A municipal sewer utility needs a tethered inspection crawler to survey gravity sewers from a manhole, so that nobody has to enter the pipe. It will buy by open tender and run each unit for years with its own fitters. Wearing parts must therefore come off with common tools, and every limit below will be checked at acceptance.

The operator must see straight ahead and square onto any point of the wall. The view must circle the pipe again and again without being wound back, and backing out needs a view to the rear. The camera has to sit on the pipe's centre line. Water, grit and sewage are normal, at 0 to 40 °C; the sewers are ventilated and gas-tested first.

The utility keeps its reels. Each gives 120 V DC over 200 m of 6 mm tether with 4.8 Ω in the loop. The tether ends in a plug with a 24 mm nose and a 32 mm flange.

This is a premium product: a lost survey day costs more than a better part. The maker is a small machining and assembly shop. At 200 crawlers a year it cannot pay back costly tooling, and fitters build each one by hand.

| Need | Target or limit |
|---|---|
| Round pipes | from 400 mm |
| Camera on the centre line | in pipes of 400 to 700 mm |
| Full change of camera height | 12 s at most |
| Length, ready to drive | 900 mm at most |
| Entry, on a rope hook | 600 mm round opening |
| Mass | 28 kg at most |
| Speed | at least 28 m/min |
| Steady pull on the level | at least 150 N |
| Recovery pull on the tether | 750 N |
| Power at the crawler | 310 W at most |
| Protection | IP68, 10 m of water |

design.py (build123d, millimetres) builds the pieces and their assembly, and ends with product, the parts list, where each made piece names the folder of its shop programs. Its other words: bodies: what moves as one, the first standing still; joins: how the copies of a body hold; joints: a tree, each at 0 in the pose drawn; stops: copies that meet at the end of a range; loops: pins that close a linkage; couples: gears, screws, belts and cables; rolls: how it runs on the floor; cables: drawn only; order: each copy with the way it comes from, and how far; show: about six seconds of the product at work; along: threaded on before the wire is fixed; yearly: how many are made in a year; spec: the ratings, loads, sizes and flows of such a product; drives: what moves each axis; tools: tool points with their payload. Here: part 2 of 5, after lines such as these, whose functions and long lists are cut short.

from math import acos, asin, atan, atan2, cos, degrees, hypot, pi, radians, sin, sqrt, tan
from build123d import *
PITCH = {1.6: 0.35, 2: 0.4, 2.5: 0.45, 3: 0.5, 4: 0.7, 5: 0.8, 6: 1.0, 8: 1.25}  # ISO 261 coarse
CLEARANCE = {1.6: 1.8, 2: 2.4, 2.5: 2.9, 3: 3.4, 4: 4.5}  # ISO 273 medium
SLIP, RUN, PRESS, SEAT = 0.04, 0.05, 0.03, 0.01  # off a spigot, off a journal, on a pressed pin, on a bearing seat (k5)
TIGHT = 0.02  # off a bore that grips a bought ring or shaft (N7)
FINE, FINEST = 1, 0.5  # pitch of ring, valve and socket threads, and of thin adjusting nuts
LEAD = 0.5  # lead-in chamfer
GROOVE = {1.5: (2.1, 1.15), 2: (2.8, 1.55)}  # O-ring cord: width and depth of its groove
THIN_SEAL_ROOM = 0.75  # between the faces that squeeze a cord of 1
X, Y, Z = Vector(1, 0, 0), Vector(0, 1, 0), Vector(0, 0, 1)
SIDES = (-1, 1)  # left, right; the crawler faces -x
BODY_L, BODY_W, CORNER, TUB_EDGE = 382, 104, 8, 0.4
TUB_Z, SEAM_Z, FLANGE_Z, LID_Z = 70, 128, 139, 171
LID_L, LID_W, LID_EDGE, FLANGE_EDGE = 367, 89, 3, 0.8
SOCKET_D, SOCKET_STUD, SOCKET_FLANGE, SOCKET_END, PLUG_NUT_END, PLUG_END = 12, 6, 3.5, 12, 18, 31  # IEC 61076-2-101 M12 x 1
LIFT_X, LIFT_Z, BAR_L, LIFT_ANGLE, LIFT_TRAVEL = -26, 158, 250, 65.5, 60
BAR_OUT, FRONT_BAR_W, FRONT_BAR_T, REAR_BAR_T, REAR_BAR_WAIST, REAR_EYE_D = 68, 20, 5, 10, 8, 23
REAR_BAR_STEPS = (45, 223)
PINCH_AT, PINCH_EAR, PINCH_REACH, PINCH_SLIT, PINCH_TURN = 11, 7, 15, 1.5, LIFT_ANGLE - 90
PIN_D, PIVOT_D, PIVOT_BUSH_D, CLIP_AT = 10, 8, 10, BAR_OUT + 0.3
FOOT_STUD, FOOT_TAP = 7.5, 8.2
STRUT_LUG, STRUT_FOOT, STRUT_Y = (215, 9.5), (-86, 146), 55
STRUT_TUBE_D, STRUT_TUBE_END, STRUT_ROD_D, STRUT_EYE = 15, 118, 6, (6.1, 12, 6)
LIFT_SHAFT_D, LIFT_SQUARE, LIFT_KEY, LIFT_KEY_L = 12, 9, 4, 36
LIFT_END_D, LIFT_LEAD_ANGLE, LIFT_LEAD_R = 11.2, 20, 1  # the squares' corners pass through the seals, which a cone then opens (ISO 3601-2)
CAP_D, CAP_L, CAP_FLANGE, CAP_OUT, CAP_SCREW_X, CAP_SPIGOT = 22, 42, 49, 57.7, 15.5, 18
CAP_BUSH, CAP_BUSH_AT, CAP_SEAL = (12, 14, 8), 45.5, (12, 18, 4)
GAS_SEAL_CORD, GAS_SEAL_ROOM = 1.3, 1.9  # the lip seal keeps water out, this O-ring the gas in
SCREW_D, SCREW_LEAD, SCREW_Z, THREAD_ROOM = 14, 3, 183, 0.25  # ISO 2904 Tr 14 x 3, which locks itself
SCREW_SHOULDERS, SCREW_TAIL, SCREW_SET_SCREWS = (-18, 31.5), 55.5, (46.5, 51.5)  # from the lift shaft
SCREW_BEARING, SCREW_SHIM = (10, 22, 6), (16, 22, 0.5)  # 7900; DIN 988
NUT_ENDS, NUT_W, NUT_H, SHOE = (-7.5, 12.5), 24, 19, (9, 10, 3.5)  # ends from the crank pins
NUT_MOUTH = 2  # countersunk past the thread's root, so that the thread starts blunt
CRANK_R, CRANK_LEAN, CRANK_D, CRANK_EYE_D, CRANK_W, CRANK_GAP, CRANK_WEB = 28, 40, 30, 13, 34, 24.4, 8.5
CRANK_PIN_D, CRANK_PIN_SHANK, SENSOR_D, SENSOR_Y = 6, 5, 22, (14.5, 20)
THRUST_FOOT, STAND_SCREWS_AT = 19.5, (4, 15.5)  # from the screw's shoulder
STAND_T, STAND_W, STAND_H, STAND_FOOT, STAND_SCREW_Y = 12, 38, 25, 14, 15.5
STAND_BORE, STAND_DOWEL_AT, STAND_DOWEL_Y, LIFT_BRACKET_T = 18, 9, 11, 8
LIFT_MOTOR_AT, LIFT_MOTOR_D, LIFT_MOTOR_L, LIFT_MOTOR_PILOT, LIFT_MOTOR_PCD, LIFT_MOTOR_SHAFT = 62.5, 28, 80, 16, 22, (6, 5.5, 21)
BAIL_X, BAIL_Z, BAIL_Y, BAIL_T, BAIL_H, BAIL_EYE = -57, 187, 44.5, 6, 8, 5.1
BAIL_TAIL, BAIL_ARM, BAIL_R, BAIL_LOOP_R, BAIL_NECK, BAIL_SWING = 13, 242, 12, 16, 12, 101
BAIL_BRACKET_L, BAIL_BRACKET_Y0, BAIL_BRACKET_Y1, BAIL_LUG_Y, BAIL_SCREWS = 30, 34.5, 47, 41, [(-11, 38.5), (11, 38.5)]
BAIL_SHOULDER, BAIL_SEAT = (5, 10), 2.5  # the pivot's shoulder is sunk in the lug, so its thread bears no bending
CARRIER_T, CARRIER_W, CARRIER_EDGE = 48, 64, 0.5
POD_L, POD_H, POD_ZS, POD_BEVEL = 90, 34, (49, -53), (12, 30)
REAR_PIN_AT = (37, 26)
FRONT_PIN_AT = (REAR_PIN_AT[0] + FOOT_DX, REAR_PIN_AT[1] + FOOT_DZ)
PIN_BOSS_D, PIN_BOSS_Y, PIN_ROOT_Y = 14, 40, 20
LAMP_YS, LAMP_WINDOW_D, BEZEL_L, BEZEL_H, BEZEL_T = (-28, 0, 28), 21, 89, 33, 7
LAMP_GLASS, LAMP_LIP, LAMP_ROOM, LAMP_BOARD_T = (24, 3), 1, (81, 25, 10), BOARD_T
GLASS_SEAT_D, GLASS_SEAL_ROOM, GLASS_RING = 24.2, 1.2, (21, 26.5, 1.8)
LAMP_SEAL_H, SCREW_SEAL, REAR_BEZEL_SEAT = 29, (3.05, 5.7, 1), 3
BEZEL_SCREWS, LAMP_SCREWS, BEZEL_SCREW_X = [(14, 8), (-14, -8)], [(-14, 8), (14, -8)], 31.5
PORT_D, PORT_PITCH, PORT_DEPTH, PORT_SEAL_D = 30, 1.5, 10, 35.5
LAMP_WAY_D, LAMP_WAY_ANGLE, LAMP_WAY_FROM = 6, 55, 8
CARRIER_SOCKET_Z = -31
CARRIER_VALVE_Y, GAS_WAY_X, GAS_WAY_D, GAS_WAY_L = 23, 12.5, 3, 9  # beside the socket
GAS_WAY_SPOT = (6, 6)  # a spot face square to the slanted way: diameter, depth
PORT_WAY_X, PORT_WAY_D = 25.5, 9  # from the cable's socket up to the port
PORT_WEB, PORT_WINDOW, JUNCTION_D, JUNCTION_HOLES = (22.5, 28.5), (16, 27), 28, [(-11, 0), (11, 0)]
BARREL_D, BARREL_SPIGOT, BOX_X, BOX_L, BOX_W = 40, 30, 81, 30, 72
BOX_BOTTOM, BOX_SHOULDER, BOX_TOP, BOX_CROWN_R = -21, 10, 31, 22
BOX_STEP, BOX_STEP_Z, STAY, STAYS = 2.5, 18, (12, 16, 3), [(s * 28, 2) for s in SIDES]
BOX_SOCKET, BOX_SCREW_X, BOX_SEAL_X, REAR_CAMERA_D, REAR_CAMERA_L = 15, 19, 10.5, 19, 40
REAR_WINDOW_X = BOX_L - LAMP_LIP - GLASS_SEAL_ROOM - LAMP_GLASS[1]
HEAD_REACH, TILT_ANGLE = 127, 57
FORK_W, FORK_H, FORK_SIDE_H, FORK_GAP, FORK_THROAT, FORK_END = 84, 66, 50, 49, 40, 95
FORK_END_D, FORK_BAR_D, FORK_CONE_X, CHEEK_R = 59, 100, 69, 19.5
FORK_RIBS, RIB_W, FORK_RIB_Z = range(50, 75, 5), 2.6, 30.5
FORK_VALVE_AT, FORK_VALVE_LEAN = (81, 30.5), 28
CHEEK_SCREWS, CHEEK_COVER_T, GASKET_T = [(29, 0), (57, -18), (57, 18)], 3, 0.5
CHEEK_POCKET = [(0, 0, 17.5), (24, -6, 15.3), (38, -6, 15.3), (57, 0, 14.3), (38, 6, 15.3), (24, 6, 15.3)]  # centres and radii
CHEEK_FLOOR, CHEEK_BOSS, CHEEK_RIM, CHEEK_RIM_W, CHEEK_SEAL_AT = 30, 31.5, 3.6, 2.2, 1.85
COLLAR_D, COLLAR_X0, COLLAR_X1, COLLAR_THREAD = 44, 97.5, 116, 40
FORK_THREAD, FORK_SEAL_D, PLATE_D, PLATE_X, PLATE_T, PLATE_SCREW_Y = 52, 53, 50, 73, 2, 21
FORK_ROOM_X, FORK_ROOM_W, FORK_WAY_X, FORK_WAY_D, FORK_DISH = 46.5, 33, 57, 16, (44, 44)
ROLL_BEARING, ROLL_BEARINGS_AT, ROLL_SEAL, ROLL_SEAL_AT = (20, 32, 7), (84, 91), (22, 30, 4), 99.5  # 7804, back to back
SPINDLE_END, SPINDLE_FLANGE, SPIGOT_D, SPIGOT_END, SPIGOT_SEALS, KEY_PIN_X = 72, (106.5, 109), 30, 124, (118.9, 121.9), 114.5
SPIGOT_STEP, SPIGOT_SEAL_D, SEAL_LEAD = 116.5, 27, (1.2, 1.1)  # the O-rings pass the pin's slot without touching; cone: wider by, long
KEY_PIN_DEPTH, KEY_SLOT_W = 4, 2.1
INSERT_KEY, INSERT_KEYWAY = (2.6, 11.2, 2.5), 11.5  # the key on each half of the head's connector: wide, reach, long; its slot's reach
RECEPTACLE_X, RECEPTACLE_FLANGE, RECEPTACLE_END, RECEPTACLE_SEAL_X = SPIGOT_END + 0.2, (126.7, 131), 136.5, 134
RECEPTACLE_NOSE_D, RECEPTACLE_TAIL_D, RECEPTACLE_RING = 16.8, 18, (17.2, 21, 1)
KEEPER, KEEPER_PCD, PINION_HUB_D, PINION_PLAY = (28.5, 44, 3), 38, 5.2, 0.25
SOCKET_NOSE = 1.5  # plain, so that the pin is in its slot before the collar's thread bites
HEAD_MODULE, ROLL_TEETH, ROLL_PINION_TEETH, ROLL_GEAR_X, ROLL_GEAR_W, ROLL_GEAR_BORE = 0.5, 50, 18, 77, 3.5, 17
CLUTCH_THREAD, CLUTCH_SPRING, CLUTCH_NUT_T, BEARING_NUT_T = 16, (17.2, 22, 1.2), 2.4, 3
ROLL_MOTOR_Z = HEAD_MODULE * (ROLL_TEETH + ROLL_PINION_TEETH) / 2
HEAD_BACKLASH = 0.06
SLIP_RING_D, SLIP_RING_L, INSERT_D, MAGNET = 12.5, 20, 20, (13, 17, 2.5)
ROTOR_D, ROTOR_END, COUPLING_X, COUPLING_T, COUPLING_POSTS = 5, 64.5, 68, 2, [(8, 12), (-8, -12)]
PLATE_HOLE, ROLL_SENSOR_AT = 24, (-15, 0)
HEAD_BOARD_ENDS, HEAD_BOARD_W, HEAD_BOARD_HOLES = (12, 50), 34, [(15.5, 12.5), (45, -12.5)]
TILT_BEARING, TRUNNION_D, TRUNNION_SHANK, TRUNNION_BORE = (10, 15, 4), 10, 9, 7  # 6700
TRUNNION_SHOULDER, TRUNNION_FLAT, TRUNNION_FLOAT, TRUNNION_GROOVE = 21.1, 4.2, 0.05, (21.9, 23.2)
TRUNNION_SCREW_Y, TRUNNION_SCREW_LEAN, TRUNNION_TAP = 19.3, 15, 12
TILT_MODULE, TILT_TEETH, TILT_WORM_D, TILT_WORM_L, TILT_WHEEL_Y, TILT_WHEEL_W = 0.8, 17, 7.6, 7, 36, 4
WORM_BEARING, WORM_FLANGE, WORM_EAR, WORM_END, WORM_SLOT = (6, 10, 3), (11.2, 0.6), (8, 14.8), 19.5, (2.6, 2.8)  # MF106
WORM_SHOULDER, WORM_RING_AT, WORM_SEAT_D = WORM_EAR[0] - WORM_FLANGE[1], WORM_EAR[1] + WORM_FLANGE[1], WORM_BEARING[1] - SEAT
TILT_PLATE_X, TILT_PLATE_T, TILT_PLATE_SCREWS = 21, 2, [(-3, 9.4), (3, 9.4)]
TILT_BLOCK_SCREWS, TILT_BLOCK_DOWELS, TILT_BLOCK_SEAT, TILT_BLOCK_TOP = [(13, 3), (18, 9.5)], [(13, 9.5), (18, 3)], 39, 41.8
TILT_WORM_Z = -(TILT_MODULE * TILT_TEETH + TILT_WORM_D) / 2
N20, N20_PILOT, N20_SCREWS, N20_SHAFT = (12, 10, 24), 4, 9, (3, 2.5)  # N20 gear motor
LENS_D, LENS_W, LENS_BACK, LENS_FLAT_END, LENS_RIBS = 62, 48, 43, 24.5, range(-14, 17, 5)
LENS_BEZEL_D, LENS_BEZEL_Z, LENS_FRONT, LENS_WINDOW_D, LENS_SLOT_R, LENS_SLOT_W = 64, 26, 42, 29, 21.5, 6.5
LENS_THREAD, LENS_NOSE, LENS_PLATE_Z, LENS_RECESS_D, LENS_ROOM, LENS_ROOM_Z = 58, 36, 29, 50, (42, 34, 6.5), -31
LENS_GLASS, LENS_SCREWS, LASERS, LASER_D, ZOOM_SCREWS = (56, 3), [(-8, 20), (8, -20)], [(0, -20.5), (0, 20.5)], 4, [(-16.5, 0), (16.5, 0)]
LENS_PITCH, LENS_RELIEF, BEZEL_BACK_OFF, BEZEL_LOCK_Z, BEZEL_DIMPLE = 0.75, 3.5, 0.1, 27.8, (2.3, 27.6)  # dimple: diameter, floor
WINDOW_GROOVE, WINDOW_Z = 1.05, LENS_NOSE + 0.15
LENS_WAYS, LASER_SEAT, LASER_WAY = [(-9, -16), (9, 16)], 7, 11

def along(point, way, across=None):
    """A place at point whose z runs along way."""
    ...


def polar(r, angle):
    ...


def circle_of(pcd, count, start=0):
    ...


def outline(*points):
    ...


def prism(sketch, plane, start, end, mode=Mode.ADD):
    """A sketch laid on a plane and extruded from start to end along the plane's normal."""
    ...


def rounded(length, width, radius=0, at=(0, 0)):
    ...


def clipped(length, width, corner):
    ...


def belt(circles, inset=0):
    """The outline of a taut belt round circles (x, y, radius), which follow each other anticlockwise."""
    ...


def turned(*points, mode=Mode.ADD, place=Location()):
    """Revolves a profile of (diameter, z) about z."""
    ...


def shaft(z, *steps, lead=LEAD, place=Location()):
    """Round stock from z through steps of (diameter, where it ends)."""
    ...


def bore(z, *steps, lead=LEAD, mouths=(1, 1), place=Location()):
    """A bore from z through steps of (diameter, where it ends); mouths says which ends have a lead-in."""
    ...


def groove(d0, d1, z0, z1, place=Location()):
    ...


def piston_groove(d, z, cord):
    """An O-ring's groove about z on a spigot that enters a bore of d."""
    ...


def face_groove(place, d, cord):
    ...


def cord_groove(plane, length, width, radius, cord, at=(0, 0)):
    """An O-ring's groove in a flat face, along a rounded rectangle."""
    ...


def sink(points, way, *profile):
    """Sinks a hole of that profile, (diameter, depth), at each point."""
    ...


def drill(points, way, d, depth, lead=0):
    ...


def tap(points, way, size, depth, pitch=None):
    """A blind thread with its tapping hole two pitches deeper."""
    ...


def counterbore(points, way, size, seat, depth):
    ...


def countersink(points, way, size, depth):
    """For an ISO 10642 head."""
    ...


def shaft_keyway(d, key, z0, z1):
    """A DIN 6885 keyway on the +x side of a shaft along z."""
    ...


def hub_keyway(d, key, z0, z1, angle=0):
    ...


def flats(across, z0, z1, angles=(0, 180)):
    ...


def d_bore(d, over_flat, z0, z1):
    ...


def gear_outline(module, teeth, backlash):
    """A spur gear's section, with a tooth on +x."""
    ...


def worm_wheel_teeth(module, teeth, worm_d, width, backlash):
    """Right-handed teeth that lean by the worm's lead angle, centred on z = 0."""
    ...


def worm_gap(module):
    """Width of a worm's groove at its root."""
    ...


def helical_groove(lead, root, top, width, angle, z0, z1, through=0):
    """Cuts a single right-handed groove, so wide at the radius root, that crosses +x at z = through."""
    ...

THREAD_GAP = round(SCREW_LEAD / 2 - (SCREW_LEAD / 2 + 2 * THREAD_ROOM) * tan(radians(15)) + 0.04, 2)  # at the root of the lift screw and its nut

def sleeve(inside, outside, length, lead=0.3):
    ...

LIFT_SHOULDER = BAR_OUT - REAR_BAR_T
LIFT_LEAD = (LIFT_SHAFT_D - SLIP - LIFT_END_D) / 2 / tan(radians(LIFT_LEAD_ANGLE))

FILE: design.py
LIFT_END = [((LIFT_SHAFT_D - SLIP) / 2, LIFT_SHOULDER - LIFT_LEAD), (LIFT_END_D / 2, LIFT_SHOULDER), (LIFT_END_D / 2, BAR_OUT - LEAD), (LIFT_END_D / 2 - LEAD, BAR_OUT)]
LIFT_PROFILE = [(r, s * z) for s in SIDES for r, z in LIFT_END[::s]]


def make_lift_shaft():
    """Journal, cones and squares are ground after hardening."""
    with BuildPart() as part:
        with BuildSketch(Plane.XZ) as section:
            add(outline((0, -BAR_OUT), *LIFT_PROFILE, (0, BAR_OUT)))
            fillet(section.vertices().group_by(Axis.X)[-1], LIFT_LEAD_R)
        revolve(axis=Axis.Z)
        for s in SIDES:
            flats(LIFT_SQUARE - SLIP, *sorted((s * LIFT_SHOULDER, s * BAR_OUT)), range(0, 360, 90))
            drill([(0, 0, s * BAR_OUT)], -s * Z, 4, 3)
        shaft_keyway(LIFT_SHAFT_D, LIFT_KEY, -LIFT_KEY_L / 2, LIFT_KEY_L / 2)
    return part.part


def make_lift_crank():
    half = CRANK_W / 2
    with BuildPart() as crank:
        prism(belt([(0, 0, CRANK_D / 2), (CRANK_R, 0, CRANK_EYE_D / 2)]), Plane.XY, -half, half)
        prism(rounded(CRANK_D, CRANK_GAP), Plane.YZ, CRANK_WEB, CRANK_R + CRANK_EYE_D, Mode.SUBTRACT)
        drill([(0, 0, -half)], Z, SENSOR_D + 1, half - SENSOR_Y[0] + 0.5)
        drill([(0, 0, half)], -Z, LIFT_SHAFT_D, CRANK_W, LEAD)
        drill([(CRANK_R, 0, half)], -Z, CRANK_PIN_SHANK, CRANK_W)
        hub_keyway(LIFT_SHAFT_D, LIFT_KEY, -half, half, 180 - CRANK_LEAN)
    return crank.part


def make_crank_pin():
    """Pressed in from between the crank's cheeks; its shoulder keeps it one way and the nut the other."""
    with BuildPart() as pin:
        shaft(NUT_W / 2 - SHOE[2] + 0.4, (CRANK_PIN_D - RUN, CRANK_GAP / 2), (CRANK_PIN_SHANK + PRESS, CRANK_W / 2), lead=0.2)
    return pin.part


def make_lift_screw():
    (front, rear), seat, wide = SCREW_SHOULDERS, SCREW_BEARING[0] + SEAT, SCREW_BEARING[2]
    with BuildPart() as screw:
        shaft(front - wide, (seat, front), (SCREW_D, rear), (seat, rear + wide), (seat - 0.1, SCREW_TAIL), lead=0.3)
        drill([(0, 0, SCREW_TAIL)], -Z, LIFT_MOTOR_SHAFT[0], 15, 0.3)
        drill([(5, 0, z) for z in SCREW_SET_SCREWS], -X, 3, 4)  # M3 set screws on the motor shaft's flat
        helical_groove(SCREW_LEAD, (SCREW_D - SCREW_LEAD) / 2 - THREAD_ROOM, SCREW_D / 2 + 0.2, THREAD_GAP, 15, front, rear)
    return screw.part


CRANK_PIN_Z, CRANK_PIN_X = polar(CRANK_R, CRANK_LEAN)
NUT_GROOVE = (SCREW_LEAD / 2 - CRANK_PIN_X) % SCREW_LEAD


def make_lift_nut():
    front, rear = NUT_ENDS
    with BuildPart() as nut:
        prism(rounded(NUT_H, NUT_W), Plane.XY, front, rear)
        for s in SIDES:
            prism(rounded(NUT_H, SHOE[2], at=(0, s * (NUT_W - SHOE[2]) / 2)), Plane.XY, -SHOE[0] / 2, SHOE[0] / 2, Mode.SUBTRACT)
        bore(front, (SCREW_D - SCREW_LEAD, rear), lead=NUT_MOUTH)
        helical_groove(SCREW_LEAD, SCREW_D / 2 + THREAD_ROOM, (SCREW_D - SCREW_LEAD) / 2 - 0.2, THREAD_GAP, 15, front, rear, NUT_GROOVE)
    return nut.part


def make_crank_shoe():
    with BuildPart() as shoe:
        prism(clipped(SHOE[0] - RUN, SHOE[1], LEAD), Plane.XY, 0, SHOE[2])
        drill([(0, 0, 0)], Z, CRANK_PIN_D, SHOE[2])
    return shoe.part


def stand(thick, screws_at):
    """The outline that the screw's blocks and the lift motor's bracket share; z is the screw's axis, x is up."""
    foot = LID_Z - SCREW_Z
    prism(rounded(STAND_H, STAND_W, at=(foot + STAND_H / 2, 0)), Plane.XY, 0, thick)
    counterbore([(foot + STAND_H, s * STAND_SCREW_Y, screws_at) for s in SIDES], -X, 3, STAND_H - STAND_FOOT, STAND_H)


def make_screw_block():
    with BuildPart() as block:
        stand(STAND_T, STAND_SCREWS_AT[0])
        bore(0, (SCREW_BEARING[1], SCREW_BEARING[2] + SCREW_SHIM[2]), lead=0.3, mouths=(1, 0))
        drill([(0, 0, 0)], Z, STAND_BORE, STAND_T)
        drill([(LID_Z - SCREW_Z, s * STAND_DOWEL_Y, STAND_DOWEL_AT) for s in SIDES], X, 3.1, 4)
    return block.part


def make_thrust_block():
    """The rear screw block, on two long feet: it takes a blow on the raised head."""
    block, foot, inside = make_screw_block(), LID_Z - SCREW_Z, 2 * STAND_SCREW_Y - STAND_W / 2
    with BuildPart() as part:
        add(block)
        for s in SIDES:
            prism(rounded(STAND_FOOT, STAND_W / 2 - inside, at=(foot + STAND_FOOT / 2, s * STAND_SCREW_Y)), Plane.XY, STAND_T, THRUST_FOOT)
        drill([(foot, s * STAND_SCREW_Y, STAND_SCREWS_AT[1]) for s in SIDES], X, CLEARANCE[3], STAND_FOOT)
    return part.part


def make_lift_motor_bracket():
    with BuildPart() as bracket:
        stand(LIFT_BRACKET_T, LIFT_BRACKET_T / 2)
        drill([(0, 0, 0)], Z, LIFT_MOTOR_PILOT, LIFT_BRACKET_T, 0.3)
        drill([(x, y, 0) for x, y in circle_of(LIFT_MOTOR_PCD, 4, 45)], Z, CLEARANCE[3], LIFT_BRACKET_T)
    return bracket.part


def make_shaft_cap():
    wall, seal_at = LID_W / 2, CAP_BUSH_AT + CAP_BUSH[2]
    with BuildPart() as cap:
        shaft(wall - 8, (CAP_SPIGOT - SLIP, wall), (CAP_D - 1, CAP_OUT))
        prism(rounded(CAP_L, CAP_D, CAP_D / 2), Plane.XY, wall, CAP_FLANGE)
        bore(wall - 8, (LIFT_SHAFT_D + 0.2, CAP_BUSH_AT - GAS_SEAL_ROOM), (CAP_BUSH[1], seal_at), (CAP_SEAL[1], CAP_OUT), lead=0.3)
        piston_groove(CAP_SPIGOT, wall - 4, 1.5)
        drill([(s * CAP_SCREW_X, 0, CAP_FLANGE) for s in SIDES], -Z, CLEARANCE[3], CAP_FLANGE - wall)
    return cap.part


def make_front_bar():
    with BuildPart() as bar:
        prism(rounded(BAR_L + FRONT_BAR_W, FRONT_BAR_W, 8, (BAR_L / 2, 0)), Plane.XY, 0, FRONT_BAR_T)
        drill([(0, 0, 0), (BAR_L, 0, 0)], Z, PIVOT_BUSH_D, FRONT_BAR_T)
    return bar.part


def rear_bar_outline():
    """x runs from the shaft to the upper eye, y toward the front bar."""
    (lug_x, lug_y), eye = STRUT_LUG, REAR_EYE_D / 2
    with BuildSketch(mode=Mode.PRIVATE) as sketch:
        with BuildLine():
            Polyline((BAR_L, -eye), (REAR_BAR_STEPS[1], -10), (0, -10), (0, -eye))
            ThreePointArc((0, -eye), (-eye, 0), (0, eye))
            Polyline((0, eye), (REAR_BAR_STEPS[0], 10), (lug_x - 7, 1.5), (lug_x - 6, lug_y + 5), (lug_x + 5, lug_y + 5), (lug_x + 14, eye), (BAR_L, eye))
            ThreePointArc((BAR_L, eye), (BAR_L + eye, 0), (BAR_L, -eye))
        make_face()
        fillet(sketch.vertices().filter_by_position(Axis.X, lug_x - 8, lug_x + 6), 3)
        add(Rot(0, 0, PINCH_TURN) * rounded(2 * PINCH_EAR, PINCH_REACH, 1, (0, -PINCH_REACH / 2)))
    return sketch.sketch


def make_right_rear_bar():
    slant = 20 / tan(radians(LIFT_ANGLE))
    low, high = REAR_BAR_STEPS
    with BuildPart() as bar:
        prism(rear_bar_outline(), Plane.XY, -REAR_BAR_T, 0)
        waist = outline((low - slant, -20), (high - slant, -20), (high + slant, 20), (low + slant, 20))
        prism(waist, Plane.XY, -REAR_BAR_T, -REAR_BAR_WAIST, Mode.SUBTRACT)
        clamp = Plane.XY.rotated((0, 0, PINCH_TURN))
        prism(rounded(LIFT_SQUARE, LIFT_SQUARE), clamp, -REAR_BAR_T, 0, Mode.SUBTRACT)
        prism(rounded(PINCH_SLIT, PINCH_REACH, at=(0, -PINCH_REACH / 2 - 1)), clamp, -REAR_BAR_T, 0, Mode.SUBTRACT)
        drill([(BAR_L, 0, 0)], -Z, PIVOT_BUSH_D, REAR_BAR_T)
        drill([(*STRUT_LUG, 0)], -Z, CLEARANCE[4], REAR_BAR_T)
        seat = clamp.from_local_coords((PINCH_EAR, -PINCH_AT, -REAR_BAR_T / 2))
        drill([seat], -clamp.x_dir, CLEARANCE[3], PINCH_EAR)
        drill([seat], -clamp.x_dir, 3, 2 * PINCH_EAR)  # M3 pinch screw
    return bar.part


def make_left_rear_bar():
    right = make_right_rear_bar()
    with BuildPart() as bar:
        mirror(right, Plane.XY)
    return bar.part


def clip_groove(d, z):
    """DIN 6799 groove for an E-clip 0.7 thick."""
    groove(d, d + 3, z, z + 0.75)


def carrier_pin(bar_t):
    with BuildPart() as pin:
        shaft(PIN_ROOT_Y, (PIN_D + PRESS, BAR_OUT - bar_t - 0.1), (PIVOT_D - RUN, BAR_OUT + 3), lead=0.4)
        clip_groove(6, CLIP_AT)
    return pin.part


def make_front_pin():
    return carrier_pin(FRONT_BAR_T)


def make_rear_pin():
    return carrier_pin(REAR_BAR_T)


def make_foot_pin():
    wall = BODY_W / 2
    with BuildPart() as pin:
        shaft(wall - FOOT_STUD, (6, wall), (PIN_D, BAR_OUT - FRONT_BAR_T - 0.1), (PIVOT_D - RUN, BAR_OUT + 3), lead=0.4)  # M6 x 0.75
        groove(5, 7, wall - 1.5, wall)
        clip_groove(6, CLIP_AT)
        flats(9, wall + 4, BAR_OUT - FRONT_BAR_T)
    return pin.part


def make_strut_pin():
    wall, eye = LID_W / 2, STRUT_EYE[2] / 2 + 0.2
    with BuildPart() as pin:
        shaft(wall - 9, (6, wall), (PIN_D, STRUT_Y - eye), (6 - RUN, STRUT_Y + eye + 2.3), lead=0.4)  # M6
        groove(4.7, 7, wall - 2, wall)
        clip_groove(4, STRUT_Y + eye)
        flats(8, wall + 2, STRUT_Y)
    return pin.part


def make_strut_sleeve():
    eye = STRUT_Y - STRUT_EYE[2] / 2 - 0.4
    with BuildPart() as part:
        shaft(eye - 3, (PIN_D, eye), (6 - RUN, BAR_OUT - REAR_BAR_T), lead=0.2)
        drill([(0, 0, eye - 3)], Z, 4, 10)  # M4
        flats(8, eye - 3, eye)
    return part.part


def make_bail():
    loop_x = BAIL_ARM + BAIL_R + BAIL_NECK
    with BuildPart() as bail:
        with BuildLine() as path:
            for s in SIDES:
                FilletPolyline((-BAIL_TAIL, s * BAIL_Y), (BAIL_ARM, s * BAIL_Y), (BAIL_ARM, s * BAIL_LOOP_R), (loop_x, s * BAIL_LOOP_R), radius=BAIL_R)
            ThreePointArc((loop_x, -BAIL_LOOP_R), (loop_x + BAIL_LOOP_R, 0), (loop_x, BAIL_LOOP_R))
        sweep(Plane.YZ.offset(-BAIL_TAIL) * rounded(BAIL_T, BAIL_H, at=(-BAIL_Y, 0)), path.wire())
        drill([(0, -BAIL_Y - BAIL_T, 0)], Y, BAIL_EYE, 2 * (BAIL_Y + BAIL_T))
    return bail.part


def make_right_bail_bracket():
    pivot, rest = BAIL_Z - LID_Z, BAIL_Z - LID_Z - BAIL_H / 2
    with BuildPart() as bracket:
        prism(rounded(BAIL_BRACKET_L, rest, at=(0, rest / 2)), Plane.XZ, -BAIL_BRACKET_Y1, -BAIL_BRACKET_Y0)
        prism(rounded(12, pivot + 5, at=(0, (pivot + 5) / 2)), Plane.XZ, -BAIL_LUG_Y, -BAIL_BRACKET_Y0)
        fillet(bracket.edges().filter_by(Axis.Y).group_by(Axis.Z)[-1], 4)
        with BuildSketch(mode=Mode.PRIVATE) as heel_room:  # its straight side stops the raised bail
            Circle(BAIL_TAIL + 1.5)
            with Locations((0, -BAIL_H / 2 - BAIL_TAIL)):
                Rectangle(4 * BAIL_TAIL, 2 * BAIL_TAIL, mode=Mode.SUBTRACT)
            fillet(heel_room.vertices(), 1.6)
        prism(Pos(0, pivot) * Rot(0, 0, BAIL_SWING) * heel_room.sketch, Plane.XZ, -BAIL_BRACKET_Y1, -BAIL_LUG_Y, Mode.SUBTRACT)
        drill([(0, BAIL_LUG_Y, pivot)], -Y, 4, BAIL_LUG_Y - BAIL_BRACKET_Y0)  # M4
        drill([(0, BAIL_LUG_Y, pivot)], -Y, BAIL_SHOULDER[0], BAIL_SEAT)
        counterbore([(x, y, rest) for x, y in BAIL_SCREWS], -Z, 3, 5, rest)
    return bracket.part


def make_left_bail_bracket():
    right = make_right_bail_bracket()
    with BuildPart() as bracket:
        mirror(right, Plane.XZ)
    return bracket.part


# ================================================================ carrier
LAMP_SEAL = (LAMP_SEAL_H + 2 * LAMP_YS[-1], LAMP_SEAL_H, LAMP_SEAL_H / 2)
LAMP_FACES = [Plane((0, 0, z), s * Y, -X) for z, s in zip(POD_ZS, SIDES)] + [Plane((CARRIER_T, 0, POD_ZS[0]), Y, X)]
LAMP_WAYS = [(Vector(LAMP_ROOM[2], 0, z - s * LAMP_WAY_FROM), Vector(cos(radians(LAMP_WAY_ANGLE)), 0, -s * sin(radians(LAMP_WAY_ANGLE))))
             for z, s in zip(POD_ZS, (1, -1))]
LAMP_WAY_L = 38
CARRIER_VALVES = [(CARRIER_T, s * CARRIER_VALVE_Y, CARRIER_SOCKET_Z) for s in SIDES]
GAS_WAY_MOUTHS = [Vector(GAS_WAY_X, y, z) - LAMP_WAYS[1][1] * GAS_WAY_L for _, y, z in CARRIER_VALVES]
AXIAL = along((0, 0, 0), X, Z)  # lays a round piece along x, its own x upward


def make_carrier():
    top, bottom = POD_ZS
    low = bottom - POD_H / 2
    with BuildPart() as carrier:
        with BuildSketch(mode=Mode.PRIVATE) as front:
            add(rounded(CARRIER_W, top - bottom, at=(0, (top + bottom) / 2)))
            for z in POD_ZS:
                add(rounded(POD_L, POD_H, POD_H / 2, (0, z)))
            fillet([v for v in front.vertices() if abs(abs(v.X) - CARRIER_W / 2) < 0.01], 4.2)
        prism(front.sketch, Plane.YZ, 0, CARRIER_T)
        chamfer(carrier.edges().group_by(Axis.X)[0], CARRIER_EDGE)
        prism(outline((CARRIER_T - POD_BEVEL[0], low), (CARRIER_T, low), (CARRIER_T, low + POD_BEVEL[1])), Plane.XZ, -POD_L, POD_L, Mode.SUBTRACT)
        shaft(-PIN_BOSS_Y, (PIN_BOSS_D, PIN_BOSS_Y), lead=0, place=along((FRONT_PIN_AT[0], 0, FRONT_PIN_AT[1]), Y))
        for s in SIDES:
            drill([(x, s * PIN_BOSS_Y, z) for x, z in (FRONT_PIN_AT, REAR_PIN_AT)], -s * Y, PIN_D, PIN_BOSS_Y - PIN_ROOT_Y)
        for face in LAMP_FACES:
            prism(rounded(*LAMP_ROOM[:2], LAMP_ROOM[1] / 2), face, -LAMP_ROOM[2], 0, Mode.SUBTRACT)
            cord_groove(face, *LAMP_SEAL, 1.5)
            tap([face.origin - face.z_dir * LAMP_ROOM[2] + Vector(0, y, z) for y, z in LAMP_SCREWS], -face.z_dir, 3, 6)
        counterbore([(CARRIER_T, y, pod + z) for pod in POD_ZS for y, z in BEZEL_SCREWS], -X, 3, CARRIER_T - BEZEL_SCREW_X + SCREW_SEAL[2], CARRIER_T - LAMP_ROOM[2])
        bore(0, (PORT_D, PORT_DEPTH + 2.5), (PORT_D - PORT_PITCH, PORT_WEB[0]), lead=0, place=AXIAL)
        bore(PORT_WEB[1], (PORT_D - PORT_PITCH, CARRIER_T - PORT_DEPTH - 2.5), (PORT_D, CARRIER_T), lead=0, place=AXIAL)
        prism(rounded(*PORT_WINDOW, PORT_WINDOW[0] / 2), Plane.YZ, *PORT_WEB, Mode.SUBTRACT)
        drill([(PORT_WEB[0], y, z) for y, z in JUNCTION_HOLES], X, 3, PORT_WEB[1] - PORT_WEB[0])  # M3
        face_groove(along((0, 0, 0), -X), PORT_SEAL_D, 1.5)
        face_groove(along((CARRIER_T, 0, 0), X), PORT_SEAL_D, 1.5)
        tap([(CARRIER_T, 0, CARRIER_SOCKET_Z)], -X, SOCKET_D, 8.5, FINE)
        tap([(CARRIER_T, y, z) for y, z in STAYS], -X, 4, 9.5)
        # cable ways
        drill([(CARRIER_T, 0, CARRIER_SOCKET_Z)], -X, SOCKET_D - FINE, 30)
        drill([(LAMP_ROOM[2], 0, top - LAMP_WAY_FROM)], X, LAMP_WAY_D, CARRIER_T - 2 * LAMP_ROOM[2])
        for start, way in LAMP_WAYS:
            drill([start - way * 5], way, LAMP_WAY_D, LAMP_WAY_L + 5)
        downward = LAMP_WAYS[0][1]
        drill([Vector(PORT_WAY_X, 0, CARRIER_SOCKET_Z) - downward * 30], downward, PORT_WAY_D, 30)
        # fill and relief valves, with their ways to the lower lamp's room
        tap(CARRIER_VALVES, -X, 5, 6)
        drill(CARRIER_VALVES, -X, 5 - PITCH[5], CARRIER_T - GAS_WAY_X + 2)
        drill(GAS_WAY_MOUTHS, -LAMP_WAYS[1][1], *GAS_WAY_SPOT)
        drill(GAS_WAY_MOUTHS, LAMP_WAYS[1][1], GAS_WAY_D, GAS_WAY_L)
    return carrier.part


def bezel():
    prism(rounded(BEZEL_L, BEZEL_H, BEZEL_H / 2), Plane.XY, 0, BEZEL_T)
    chamfer(edges().group_by(Axis.Z)[-1], 1)
    (_, ring_d, ring_t), floor = GLASS_RING, BEZEL_T - LAMP_LIP
    sink([(y, 0, 0) for y in LAMP_YS], Z, (ring_d, 0), (ring_d, ring_t), (GLASS_SEAT_D, ring_t), (GLASS_SEAT_D, floor), (LAMP_WINDOW_D, floor), (LAMP_WINDOW_D, BEZEL_T))


def make_glass_ring():
    inside, outside, thick = GLASS_RING
    return sleeve(inside, outside + PRESS, thick)


def make_camera_sleeve():
    return sleeve(REAR_CAMERA_D + 0.1, GLASS_RING[1] + PRESS, REAR_WINDOW_X - BOX_SOCKET)


def make_lamp_bezel():
    with BuildPart() as part:
        bezel()
        tap([(-y, z, 0) for y, z in BEZEL_SCREWS], Z, 3, 4.3)
    return part.part


def make_rear_bezel():
    with BuildPart() as part:
        bezel()
        counterbore([(y, z, BEZEL_T) for y, z in LAMP_SCREWS], -Z, 3, BEZEL_T - REAR_BEZEL_SEAT, BEZEL_T)
    return part.part


def make_barrel():
    end = BOX_X + BOX_SOCKET - 0.5
    with BuildPart() as barrel:
        shaft(CARRIER_T - PORT_DEPTH, (PORT_D, CARRIER_T), (BARREL_D, BOX_X - 0.2), (BARREL_SPIGOT - SLIP, end), lead=0.8)
        groove(PORT_D - 2.4, PORT_D + 1, CARRIER_T - 3, CARRIER_T)
        piston_groove(BARREL_SPIGOT, BOX_X + BOX_SEAL_X, 1.5)
        bore(CARRIER_T - PORT_DEPTH, (INSERT_D, end))
        for s in SIDES:
            drill([(0, s * BARREL_D / 2, CARRIER_T + 12)], -s * Y, 4, 3)  # for a pin spanner
    return barrel.part


def make_rear_box():
    half = BOX_W / 2
    with BuildPart() as box:
        with BuildSketch(mode=Mode.PRIVATE) as end:
            add(outline((-half, BOX_BOTTOM), (half, BOX_BOTTOM), (half, BOX_SHOULDER), (0, BOX_TOP + 5), (-half, BOX_SHOULDER)))
            fillet(end.vertices().sort_by(Axis.Y)[-1], BOX_CROWN_R)
            fillet([v for v in end.vertices() if abs(v.X) > half - 0.1], 3)
        prism(end.sketch, Plane.YZ, 0, BOX_L)
        prism(rounded(BOX_W, BOX_TOP, at=(0, BOX_STEP_Z + BOX_TOP / 2)), Plane.YZ, BOX_L - BOX_STEP, BOX_L, Mode.SUBTRACT)
        chamfer(box.edges().group_by(Axis.X)[-1], 1.5)
        bore(0, (BARREL_SPIGOT, BOX_SOCKET), mouths=(1, 0), place=AXIAL)
        bore(BOX_SOCKET, (GLASS_RING[1], REAR_WINDOW_X), lead=0.3, mouths=(1, 0), place=AXIAL)  # its floor stops the sleeve
        bore(0, (GLASS_SEAT_D, BOX_L - LAMP_LIP), (LAMP_WINDOW_D, BOX_L), lead=0, place=AXIAL)  # rear camera's window
        counterbore([(BOX_L, y, z) for y, z in STAYS], -X, 4, BOX_L - BOX_SCREW_X, BOX_L)
    return box.part


def make_box_stay():
    with BuildPart() as stay:
        prism(rounded(*STAY), Plane.YZ, CARRIER_T, BOX_X)
        drill([(CARRIER_T, 0, 0)], X, CLEARANCE[4], BOX_X - CARRIER_T)
    return stay.part


def insert_keyway(z0, z1):
    """For the key on a half of the head's connector, opposite the key pin."""
    prism(rounded(6, INSERT_KEY[0], INSERT_KEY[0] / 2, (3 - INSERT_KEYWAY, 0)), Plane.XY, z0, z1, Mode.SUBTRACT)

def make_camera_socket():
    mouth, (flange, seat) = SPINDLE_FLANGE[1], RECEPTACLE_FLANGE
    with BuildPart() as socket:
        shaft(mouth, (COLLAR_THREAD - 1.6, mouth + SOCKET_NOSE), (COLLAR_THREAD, COLLAR_X1 + 0.3), (COLLAR_D, HEAD_REACH), (PORT_D, HEAD_REACH + PORT_DEPTH))
        groove(COLLAR_THREAD - 1.6, COLLAR_THREAD + 1, COLLAR_X1 - 1.7, COLLAR_X1 + 0.3)
        groove(PORT_D - 2.4, PORT_D + 1, HEAD_REACH, HEAD_REACH + 3)
        bore(mouth, (SPIGOT_D, SPIGOT_STEP), mouths=(1, 0))
        sink([(0, 0, SPIGOT_STEP)], Z, (SPIGOT_SEAL_D + SEAL_LEAD[0], 0), (SPIGOT_SEAL_D, SEAL_LEAD[1]), (SPIGOT_SEAL_D, RECEPTACLE_X - SPIGOT_STEP))
        bore(RECEPTACLE_X, (INSERT_D, seat), (RECEPTACLE_TAIL_D, HEAD_REACH + PORT_DEPTH))
        groove(INSERT_D - 1, RECEPTACLE_RING[1], flange - RECEPTACLE_RING[2] - 0.1, flange)
        insert_keyway(RECEPTACLE_X, flange + INSERT_KEY[2] + 0.3)
        prism(rounded(8, KEY_SLOT_W, KEY_SLOT_W / 2, (SPIGOT_D / 2 - 1.2, 0)), Plane.XY, mouth, KEY_PIN_X + 1.5, Mode.SUBTRACT)  # slot for the head's pin
        for s in SIDES:
            drill([(s * COLLAR_D / 2, 0, HEAD_REACH - 5)], -s * X, 3, 2.5)  # for a pin spanner
    return socket.part


# ================================================================ camera head
def make_collar():
    lip = SPINDLE_FLANGE[0]
    with BuildPart() as collar:
        shaft(COLLAR_X0, (COLLAR_D, COLLAR_X1), lead=0.3)
        bore(COLLAR_X0, (37, lip - 2), (28, lip), (COLLAR_THREAD, COLLAR_X1), lead=0.3)
        groove(COLLAR_THREAD - 1, COLLAR_THREAD + 0.4, lip, lip + 2.5)
        for s in SIDES:
            drill([(s * COLLAR_D / 2, 0, COLLAR_X0 + 4)], -s * X, 3, 5)  # for a pin spanner
    return collar.part


def make_roll_spindle():
    shoulder, bearings = ROLL_GEAR_X - 0.2, ROLL_BEARINGS_AT[0]
    with BuildPart() as spindle:
        shaft(SPINDLE_END, (CLUTCH_THREAD, shoulder), (ROLL_GEAR_BORE - RUN, ROLL_GEAR_X + ROLL_GEAR_W), (ROLL_BEARING[0], bearings),
              (ROLL_BEARING[0] + SEAT, ROLL_BEARINGS_AT[1] + ROLL_BEARING[2]), (ROLL_SEAL[0], SPINDLE_FLANGE[0]), (36, SPINDLE_FLANGE[1]),
              (SPIGOT_D - SLIP, SPIGOT_STEP - 0.2), (SPIGOT_SEAL_D - SLIP, SPIGOT_END), lead=0.3)
        groove(CLUTCH_THREAD - 0.8, CLUTCH_THREAD + 1, shoulder - 1.1, shoulder)
        groove(ROLL_BEARING[0] - 0.8, ROLL_BEARING[0] + 1, bearings, bearings + 0.8)
        for z in SPIGOT_SEALS:
            piston_groove(SPIGOT_SEAL_D, z, 1.5)
        bore(SPINDLE_END, (SLIP_RING_D, SPIGOT_END - 10), (INSERT_D, SPIGOT_END), lead=0.3)
        insert_keyway(SPIGOT_END - INSERT_KEY[2] - 0.6, SPIGOT_END)
        drill([(SPIGOT_D / 2, 0, KEY_PIN_X)], -X, 2, KEY_PIN_DEPTH)
    return spindle.part


def make_roll_housing():
    front, shoulder = ROLL_BEARINGS_AT[0], ROLL_BEARINGS_AT[1] + ROLL_BEARING[2]
    with BuildPart() as housing:
        shaft(front - 2.7, (FORK_THREAD, FORK_END - 4.5), (FORK_SEAL_D - 2 * SLIP, FORK_END), (FORK_END_D - 3, FORK_END + 2), (36, ROLL_SEAL_AT + 4.5), lead=0.4)
        groove(FORK_THREAD - 1.6, FORK_THREAD + 0.2, FORK_END - 6.5, FORK_END - 4.5)
        piston_groove(FORK_SEAL_D, FORK_END - 2, 1.5)
        bore(front - 2.7, (KEEPER[1] + 0.3, front + 0.1), (ROLL_BEARING[1] - TIGHT, shoulder), (27, ROLL_SEAL_AT), (ROLL_SEAL[1], ROLL_SEAL_AT + 4.5), lead=0.3)
        tap([(x, y, front + 0.1) for x, y in circle_of(KEEPER_PCD, 4, 45)], Z, 2, 5.8)
        flats(FORK_END_D - 5, FORK_END, FORK_END + 2)
    return housing.part


def make_bearing_keeper():
    """Clamps the roll bearings' outer rings, clear of the nut on the inner ones, and keeps the pinion on its shaft."""
    with BuildPart() as keeper:
        add(sleeve(*KEEPER, lead=0))
        countersink([(x, y, KEEPER[2]) for x, y in circle_of(KEEPER_PCD, 4, 45)], -Z, 2, KEEPER[2])
    return keeper.part


def make_bearing_nut():
    with BuildPart() as nut:
        shaft(-BEARING_NUT_T, (27, -0.5), (23.5, 0), lead=0)
        bore(-BEARING_NUT_T, (ROLL_BEARING[0], 0), lead=0)  # M20 x 0.5
        flats(24, -BEARING_NUT_T, 0)
    return nut.part


def make_roll_gear():
    with BuildPart() as gear:
        prism(gear_outline(HEAD_MODULE, ROLL_TEETH, HEAD_BACKLASH), Plane.XY, 0, ROLL_GEAR_W)
        bore(0, (ROLL_GEAR_BORE, ROLL_GEAR_W), lead=0.3)
    return gear.part


def make_roll_pinion():
    """Slides onto the motor's D shaft by hand, and floats between motor plate and bearing keeper."""
    start, end = PLATE_X + PLATE_T + PINION_PLAY - ROLL_GEAR_X, ROLL_BEARINGS_AT[0] - KEEPER[2] - PINION_PLAY - ROLL_GEAR_X
    with BuildPart() as gear:
        prism(gear_outline(HEAD_MODULE, ROLL_PINION_TEETH, HEAD_BACKLASH), Plane.XY, 0, end)
        shaft(start, (PINION_HUB_D, 0), lead=0)
        d_bore(N20_SHAFT[0] + SLIP, N20_SHAFT[1] + SLIP, start, end)
    return gear.part


def make_motor_plate():
    with BuildPart() as plate:
        shaft(0, (PLATE_D - RUN, PLATE_T), lead=0)
        drill([(0, 0, 0)], Z, PLATE_HOLE, PLATE_T)
        drill([(ROLL_MOTOR_Z, 0, 0)], Z, N20_PILOT, PLATE_T)
        drill([(ROLL_MOTOR_Z, s * N20_SCREWS / 2, 0) for s in SIDES], Z, CLEARANCE[1.6], PLATE_T)
        drill([(0, s * PLATE_SCREW_Y, 0) for s in SIDES], Z, CLEARANCE[3], PLATE_T)
        drill([(x, y, 0) for x, y in COUPLING_POSTS], Z, 2, PLATE_T)  # M2
        drill([(*ROLL_SENSOR_AT, 0)], Z, CLEARANCE[2], PLATE_T)
    return plate.part


def make_rotor_coupling():
    """Grips the slip ring's rotor, whose lead comes in by the slit."""
    (x, y), _ = COUPLING_POSTS
    with BuildPart() as coupling:
        prism(belt([(x, y, 3.5), (0, 0, 7), (-x, -y, 3.5), (0, 0, 7)]), Plane.XY, -COUPLING_T, 0)
        drill([(0, 0, 0)], -Z, ROTOR_D - 0.4, COUPLING_T)
        drill([(*post, 0) for post in COUPLING_POSTS], -Z, 2.2, COUPLING_T)
        prism(Rot(0, 0, degrees(atan2(y, x))) * rounded(2, 8, at=(0, 4)), Plane.XY, -COUPLING_T, 0, Mode.SUBTRACT)
    return coupling.part


FORK_VALVES = [along((FORK_VALVE_AT[0], 0, s * FORK_VALVE_AT[1]), (sin(radians(FORK_VALVE_LEAN)), 0, s * cos(radians(FORK_VALVE_LEAN)))) for s in (1, -1)]


def cheek_pocket(side):
    """Room for the tilt drive on the left and the head board on the right, round the bosses of bearing and middle screw."""
    half, cheek = FORK_W / 2, Plane((0, 0, 0), X, side * Y)
    prism(belt(CHEEK_POCKET), cheek, CHEEK_FLOOR, half, Mode.SUBTRACT)
    extrude(cheek.offset(half) * belt(CHEEK_POCKET, -LEAD), LEAD, dir=-side * Y, taper=45, mode=Mode.SUBTRACT)
    bosses = [((0, 0), 18, CHEEK_BOSS), (CHEEK_SCREWS[0], 8, half)] + [(hole, 5, CHEEK_BOSS) for hole in HEAD_BOARD_HOLES] * (side > 0)
    for at, d, top in bosses:
        shaft(CHEEK_FLOOR, (d, top), lead=0, place=cheek.location * Pos(at))


def make_fork():
    half, side = FORK_W / 2, FORK_SIDE_H / 2
    with BuildPart() as fork:
        with BuildSketch(mode=Mode.PRIVATE) as section:
            with BuildLine():
                for s in SIDES:
                    ThreePointArc((-half, s * side), (0, s * FORK_H / 2), (half, s * side))
                    Line((s * half, -side), (s * half, side))
            make_face()
        prism(section.sketch, Plane.YZ, -CHEEK_R, FORK_END)
        turned((0, -CHEEK_R), (FORK_BAR_D, -CHEEK_R), (FORK_BAR_D, FORK_CONE_X), (FORK_END_D, FORK_END), (0, FORK_END), mode=Mode.INTERSECT, place=AXIAL)
        with BuildSketch(mode=Mode.PRIVATE) as cheek:
            with BuildLine():
                nose = CenterArc((0, 0), CHEEK_R, 100, 160)
                high = FORK_H / 2 + 0.5
                Polyline(nose @ 1, (26, -24.2), (FORK_THROAT, -high), (FORK_END, -high), (FORK_END, high), (FORK_THROAT, high), (26, 24.2), nose @ 0)
            make_face()
            fillet(cheek.vertices().filter_by_position(Axis.X, 25, 27), 12)
        prism(cheek.sketch, Plane.XZ, -half, half, Mode.INTERSECT)
        prism(rounded(80, FORK_GAP, 5.2, (FORK_THROAT - 40, 0)), Plane.XY, -FORK_H, FORK_H, Mode.SUBTRACT)
        prism(rounded(FORK_GAP, FORK_DISH[0], 11), Plane.YZ, FORK_THROAT - 8, FORK_DISH[1], Mode.SUBTRACT)
        for x in FORK_RIBS:
            prism(rounded(RIB_W, FORK_W, at=(x, 0)), Plane.XY, FORK_RIB_Z, FORK_H, Mode.SUBTRACT)
        # roll drive's room
        bore(PLATE_X, (PLATE_D, PLATE_X + PLATE_T + 1), (FORK_THREAD - FINE, FORK_END - 15), (FORK_THREAD, FORK_END - 5), (FORK_SEAL_D, FORK_END), mouths=(0, 1), place=AXIAL)
        groove(FORK_THREAD - 2, FORK_THREAD + 0.4, FORK_END - 16.5, FORK_END - 14, AXIAL)
        prism(rounded(FORK_ROOM_W, 47, 12), Plane.YZ, FORK_ROOM_X, PLATE_X, Mode.SUBTRACT)
        tap([(PLATE_X, s * PLATE_SCREW_Y, 0) for s in SIDES], -X, 3, 5)
        seat, wide = TILT_BEARING[1] - TIGHT / 2, TILT_BEARING[2]
        for s in SIDES:
            cheek_pocket(s)
            sink([(0, s * CHEEK_BOSS, 0)], -s * Y, (seat + 0.6, 0), (seat, 0.3), (seat, wide), (12.4, wide), (12.4, wide + 2), (10.3, wide + 2), (10.3, 8))
            drill([(FORK_WAY_X, s * CHEEK_FLOOR, 0)], -s * Y, FORK_WAY_D, CHEEK_FLOOR - FORK_ROOM_W / 2)
            tap([(x, s * half, z) for x, z in CHEEK_SCREWS], -s * Y, 2.5, 6)
            drill([(CHEEK_SCREWS[0][0], s * half, 0)], -s * Y, 5.6, THIN_SEAL_ROOM)
        tap([(x, -CHEEK_FLOOR, z) for x, z in TILT_BLOCK_SCREWS], Y, 2, 3.7)
        drill([(x, -CHEEK_FLOOR, z) for x, z in TILT_BLOCK_DOWELS], Y, 2, 3)
        tap([(x, CHEEK_BOSS, -y) for x, y in HEAD_BOARD_HOLES], -Y, 2, 4)
        for valve in FORK_VALVES:
            bore(-8, (5, 0), (12, 8), lead=0, place=valve)  # M5 under a spot face
    return fork.part


def cheek_outline():
    with BuildSketch(mode=Mode.PRIVATE) as sketch:
        with BuildLine():
            nose = CenterArc((0, 0), CHEEK_R - 1, 101, 158)
            for s, start in ((1, nose @ 0), (-1, nose @ 1)):
                ThreePointArc(start, (43, s * 23.5), (66, s * 22.5))
            ThreePointArc((66, -22.5), (76, 0), (66, 22.5))
        make_face()
    return sketch.sketch


def make_cheek_cover():
    """Its rim stiffens the nose and seals against the pocket's wall, so the seal asks no force of the screws."""
    width, depth = GROOVE[1.5]
    with BuildPart() as cover:
        prism(cheek_outline(), Plane.XY, 0, CHEEK_COVER_T)
        chamfer(cover.edges().group_by(Axis.Z)[-1], 1)
        prism(belt(CHEEK_POCKET, SLIP) - belt(CHEEK_POCKET, CHEEK_RIM_W), Plane.XY, -CHEEK_RIM, 0)
        prism(belt(CHEEK_POCKET) - belt(CHEEK_POCKET, depth), Plane.XY, -CHEEK_SEAL_AT - width / 2, -CHEEK_SEAL_AT + width / 2, Mode.SUBTRACT)
        countersink([(x, y, CHEEK_COVER_T) for x, y in CHEEK_SCREWS], -Z, 2.5, CHEEK_COVER_T)
    return cover.part


def trunnion(collar_end, seat, end):
    """Slides through its bearing up to a shoulder in the lens housing, where a set screw bears on its flat."""
    tip = LENS_ROOM[1] / 2
    shaft(tip, (TRUNNION_SHANK - TIGHT, TRUNNION_SHOULDER), (TRUNNION_D - SEAT, CHEEK_BOSS + TRUNNION_FLOAT), (11.5, collar_end), (seat - SLIP, end), lead=0.3)
    flats(2 * TRUNNION_FLAT, TRUNNION_SCREW_Y - 1.5, TRUNNION_SCREW_Y + 1.5, (0,))


def make_drive_trunnion():
    end = TILT_WHEEL_Y + TILT_WHEEL_W / 2 - 0.2
    with BuildPart() as part:
        trunnion(TILT_WHEEL_Y - TILT_WHEEL_W / 2, 8, end)
        tap([(0, 0, end)], -Z, 4, 7)
    return part.part


def make_hollow_trunnion():
    with BuildPart() as part:
        trunnion(CHEEK_BOSS + 1, TRUNNION_D, CHEEK_BOSS + 3)
        drill([(0, 0, CHEEK_BOSS + 3)], -Z, TRUNNION_BORE, 20)
    return part.part


def make_tilt_wheel():
    with BuildPart() as wheel:
        worm_wheel_teeth(TILT_MODULE, TILT_TEETH, TILT_WORM_D, TILT_WHEEL_W, HEAD_BACKLASH)
        bore(-TILT_WHEEL_W / 2, (8, TILT_WHEEL_W / 2), lead=0)
    return wheel.part


def make_tilt_worm():
    """The motor's flatted shaft lies loose in the slot, so that it passes torque and no thrust."""
    half, root, (slot_w, slot_l) = TILT_WORM_L / 2, TILT_WORM_D - 2.5 * TILT_MODULE, WORM_SLOT
    with BuildPart() as worm:
        shaft(-half, (TILT_WORM_D + 2 * TILT_MODULE, half), lead=0)
        helical_groove(pi * TILT_MODULE, root / 2, TILT_WORM_D / 2 + 1.1 * TILT_MODULE, worm_gap(TILT_MODULE), 20, -half, half)
        shaft(-WORM_END, (WORM_BEARING[0] - SEAT, -WORM_SHOULDER), (7.2, 1 - WORM_SHOULDER), (root - 0.2, 0), lead=0.2)
        groove(5.2, 7, -WORM_RING_AT - 0.8, 0.1 - WORM_RING_AT)  # DIN 7993 A6
        prism(rounded(slot_w, 7, at=((N20_SHAFT[1] - N20_SHAFT[0]) / 2, 0)), Plane.XY, -WORM_END, slot_l - WORM_END, Mode.SUBTRACT)
    return worm.part


def make_tilt_block():
    (front, rear), low = WORM_EAR, TILT_WORM_Z - 6
    with BuildPart() as block:
        with BuildSketch(mode=Mode.PRIVATE) as side:
            add(outline((front, low), (rear, low), (rear, -3.4), (TILT_PLATE_X, -3.4), (TILT_PLATE_X, 12.5), (10, 12.5), (10, -1.5), (front, -4.6)))
            fillet(side.vertices().sort_by_distance((rear, -3.4))[0], 1.6)
        prism(side.sketch, Plane.XY, CHEEK_FLOOR, TILT_BLOCK_TOP)
        drill([(front, TILT_WORM_Z, TILT_WHEEL_Y)], X, WORM_SEAT_D, rear - front)
        counterbore([(x, y, TILT_BLOCK_TOP) for x, y in TILT_BLOCK_SCREWS], -Z, 2, TILT_BLOCK_TOP - TILT_BLOCK_SEAT, TILT_BLOCK_TOP - CHEEK_FLOOR)
        drill([(x, y, CHEEK_FLOOR) for x, y in TILT_BLOCK_DOWELS], Z, 2.05, 3.5)
        tap([(TILT_PLATE_X, TILT_WORM_Z + y, TILT_WHEEL_Y + z) for z, y in TILT_PLATE_SCREWS], -X, 2, 5)
    return block.part


def make_tilt_plate():
    with BuildPart() as plate:
        prism(rounded(11.4, 19, 1, (0, 2.6)), Plane.XY, 0, TILT_PLATE_T)
        drill([(0, 0, 0)], Z, N20_PILOT, TILT_PLATE_T)
        drill([(0, s * N20_SCREWS / 2, 0) for s in SIDES], Z, CLEARANCE[1.6], TILT_PLATE_T)
        drill([(x, y, 0) for x, y in TILT_PLATE_SCREWS], Z, CLEARANCE[2], TILT_PLATE_T)
    return plate.part


TRUNNION_SCREWS = [along((0, s * TRUNNION_SCREW_Y, 0), Z.rotate(Axis.Y, s * TRUNNION_SCREW_LEAN)) for s in SIDES]


def make_lens_housing():
    shoulder = LENS_BEZEL_Z - BEZEL_BACK_OFF
    with BuildPart() as housing:
        with BuildSketch(Plane.XZ) as back:
            Circle(LENS_BACK)
            Rectangle(LENS_D / 2, LENS_BACK, align=(Align.MIN, Align.MAX), mode=Mode.INTERSECT)
            fillet(back.vertices().group_by(Axis.X)[-1].sort_by(Axis.Y)[0], 16)
        revolve(axis=Axis.Z)
        turned((0, 0), (LENS_D, 0), (LENS_D, shoulder), (LENS_THREAD, shoulder), (LENS_THREAD, LENS_NOSE - 0.6), (LENS_THREAD - 1.2, LENS_NOSE), (0, LENS_NOSE))
        groove(LENS_THREAD - 1.6, LENS_THREAD + 1, shoulder, LENS_BEZEL_Z + LENS_RELIEF)
        for x, y in circle_of(2 * BEZEL_DIMPLE[1], 4):
            drill([(x, y, BEZEL_LOCK_Z)], (x, y, 0), BEZEL_DIMPLE[0], 1)
        for s in SIDES:
            prism(rounded(LENS_D, 20, at=(0, s * (LENS_W / 2 + 10))), Plane.XY, -LENS_BACK, LENS_FLAT_END, Mode.SUBTRACT)
            seat = along((0, 0, 0), s * Y)
            bore(LENS_ROOM[1] / 2, (TRUNNION_SHANK, TRUNNION_SHOULDER), lead=0, place=seat)
            bore(TRUNNION_SHOULDER, (TRUNNION_D, LENS_W / 2), lead=0.3, mouths=(0, 1), place=seat)
            groove(TRUNNION_D - 1, TRUNNION_D + 2 * THIN_SEAL_ROOM, *TRUNNION_GROOVE, seat)
        for place in TRUNNION_SCREWS:
            bore(0, (3, TRUNNION_TAP), (3.1, LENS_NOSE - 4), lead=0, place=place)  # M3, reached from under the lens plate
        for z in LENS_RIBS:
            prism(rounded(LENS_W, RIB_W, at=(0, z)), Plane.YZ, LENS_D / 2 - 3, LENS_D, Mode.SUBTRACT)
        bore(LENS_PLATE_Z, (LENS_RECESS_D, LENS_NOSE - WINDOW_GROOVE), (LENS_RECESS_D + 4.2, LENS_NOSE), lead=0)
        prism(rounded(*LENS_ROOM), Plane.XY, LENS_ROOM_Z, LENS_PLATE_Z, Mode.SUBTRACT)
        tap([(x, y, LENS_PLATE_Z) for x, y in LENS_SCREWS], -Z, 2, 5.2)
        drill([(x, y, LENS_PLATE_Z) for x, y in LASERS], -Z, LASER_D + 0.1, LASER_SEAT)
        prism(rounded(2.6, 2 * LASERS[1][1] + 2.6, 1.3), Plane.XY, LENS_PLATE_Z - LASER_WAY, LENS_PLATE_Z, Mode.SUBTRACT)
    return housing.part


def lamp_slots():
    with BuildSketch(mode=Mode.PRIVATE) as slots:
        for k in range(4):
            SlotArc(Edge.make_circle(LENS_SLOT_R, start_angle=-30, end_angle=30), LENS_SLOT_W, rotation=90 * k)
    return slots.sketch
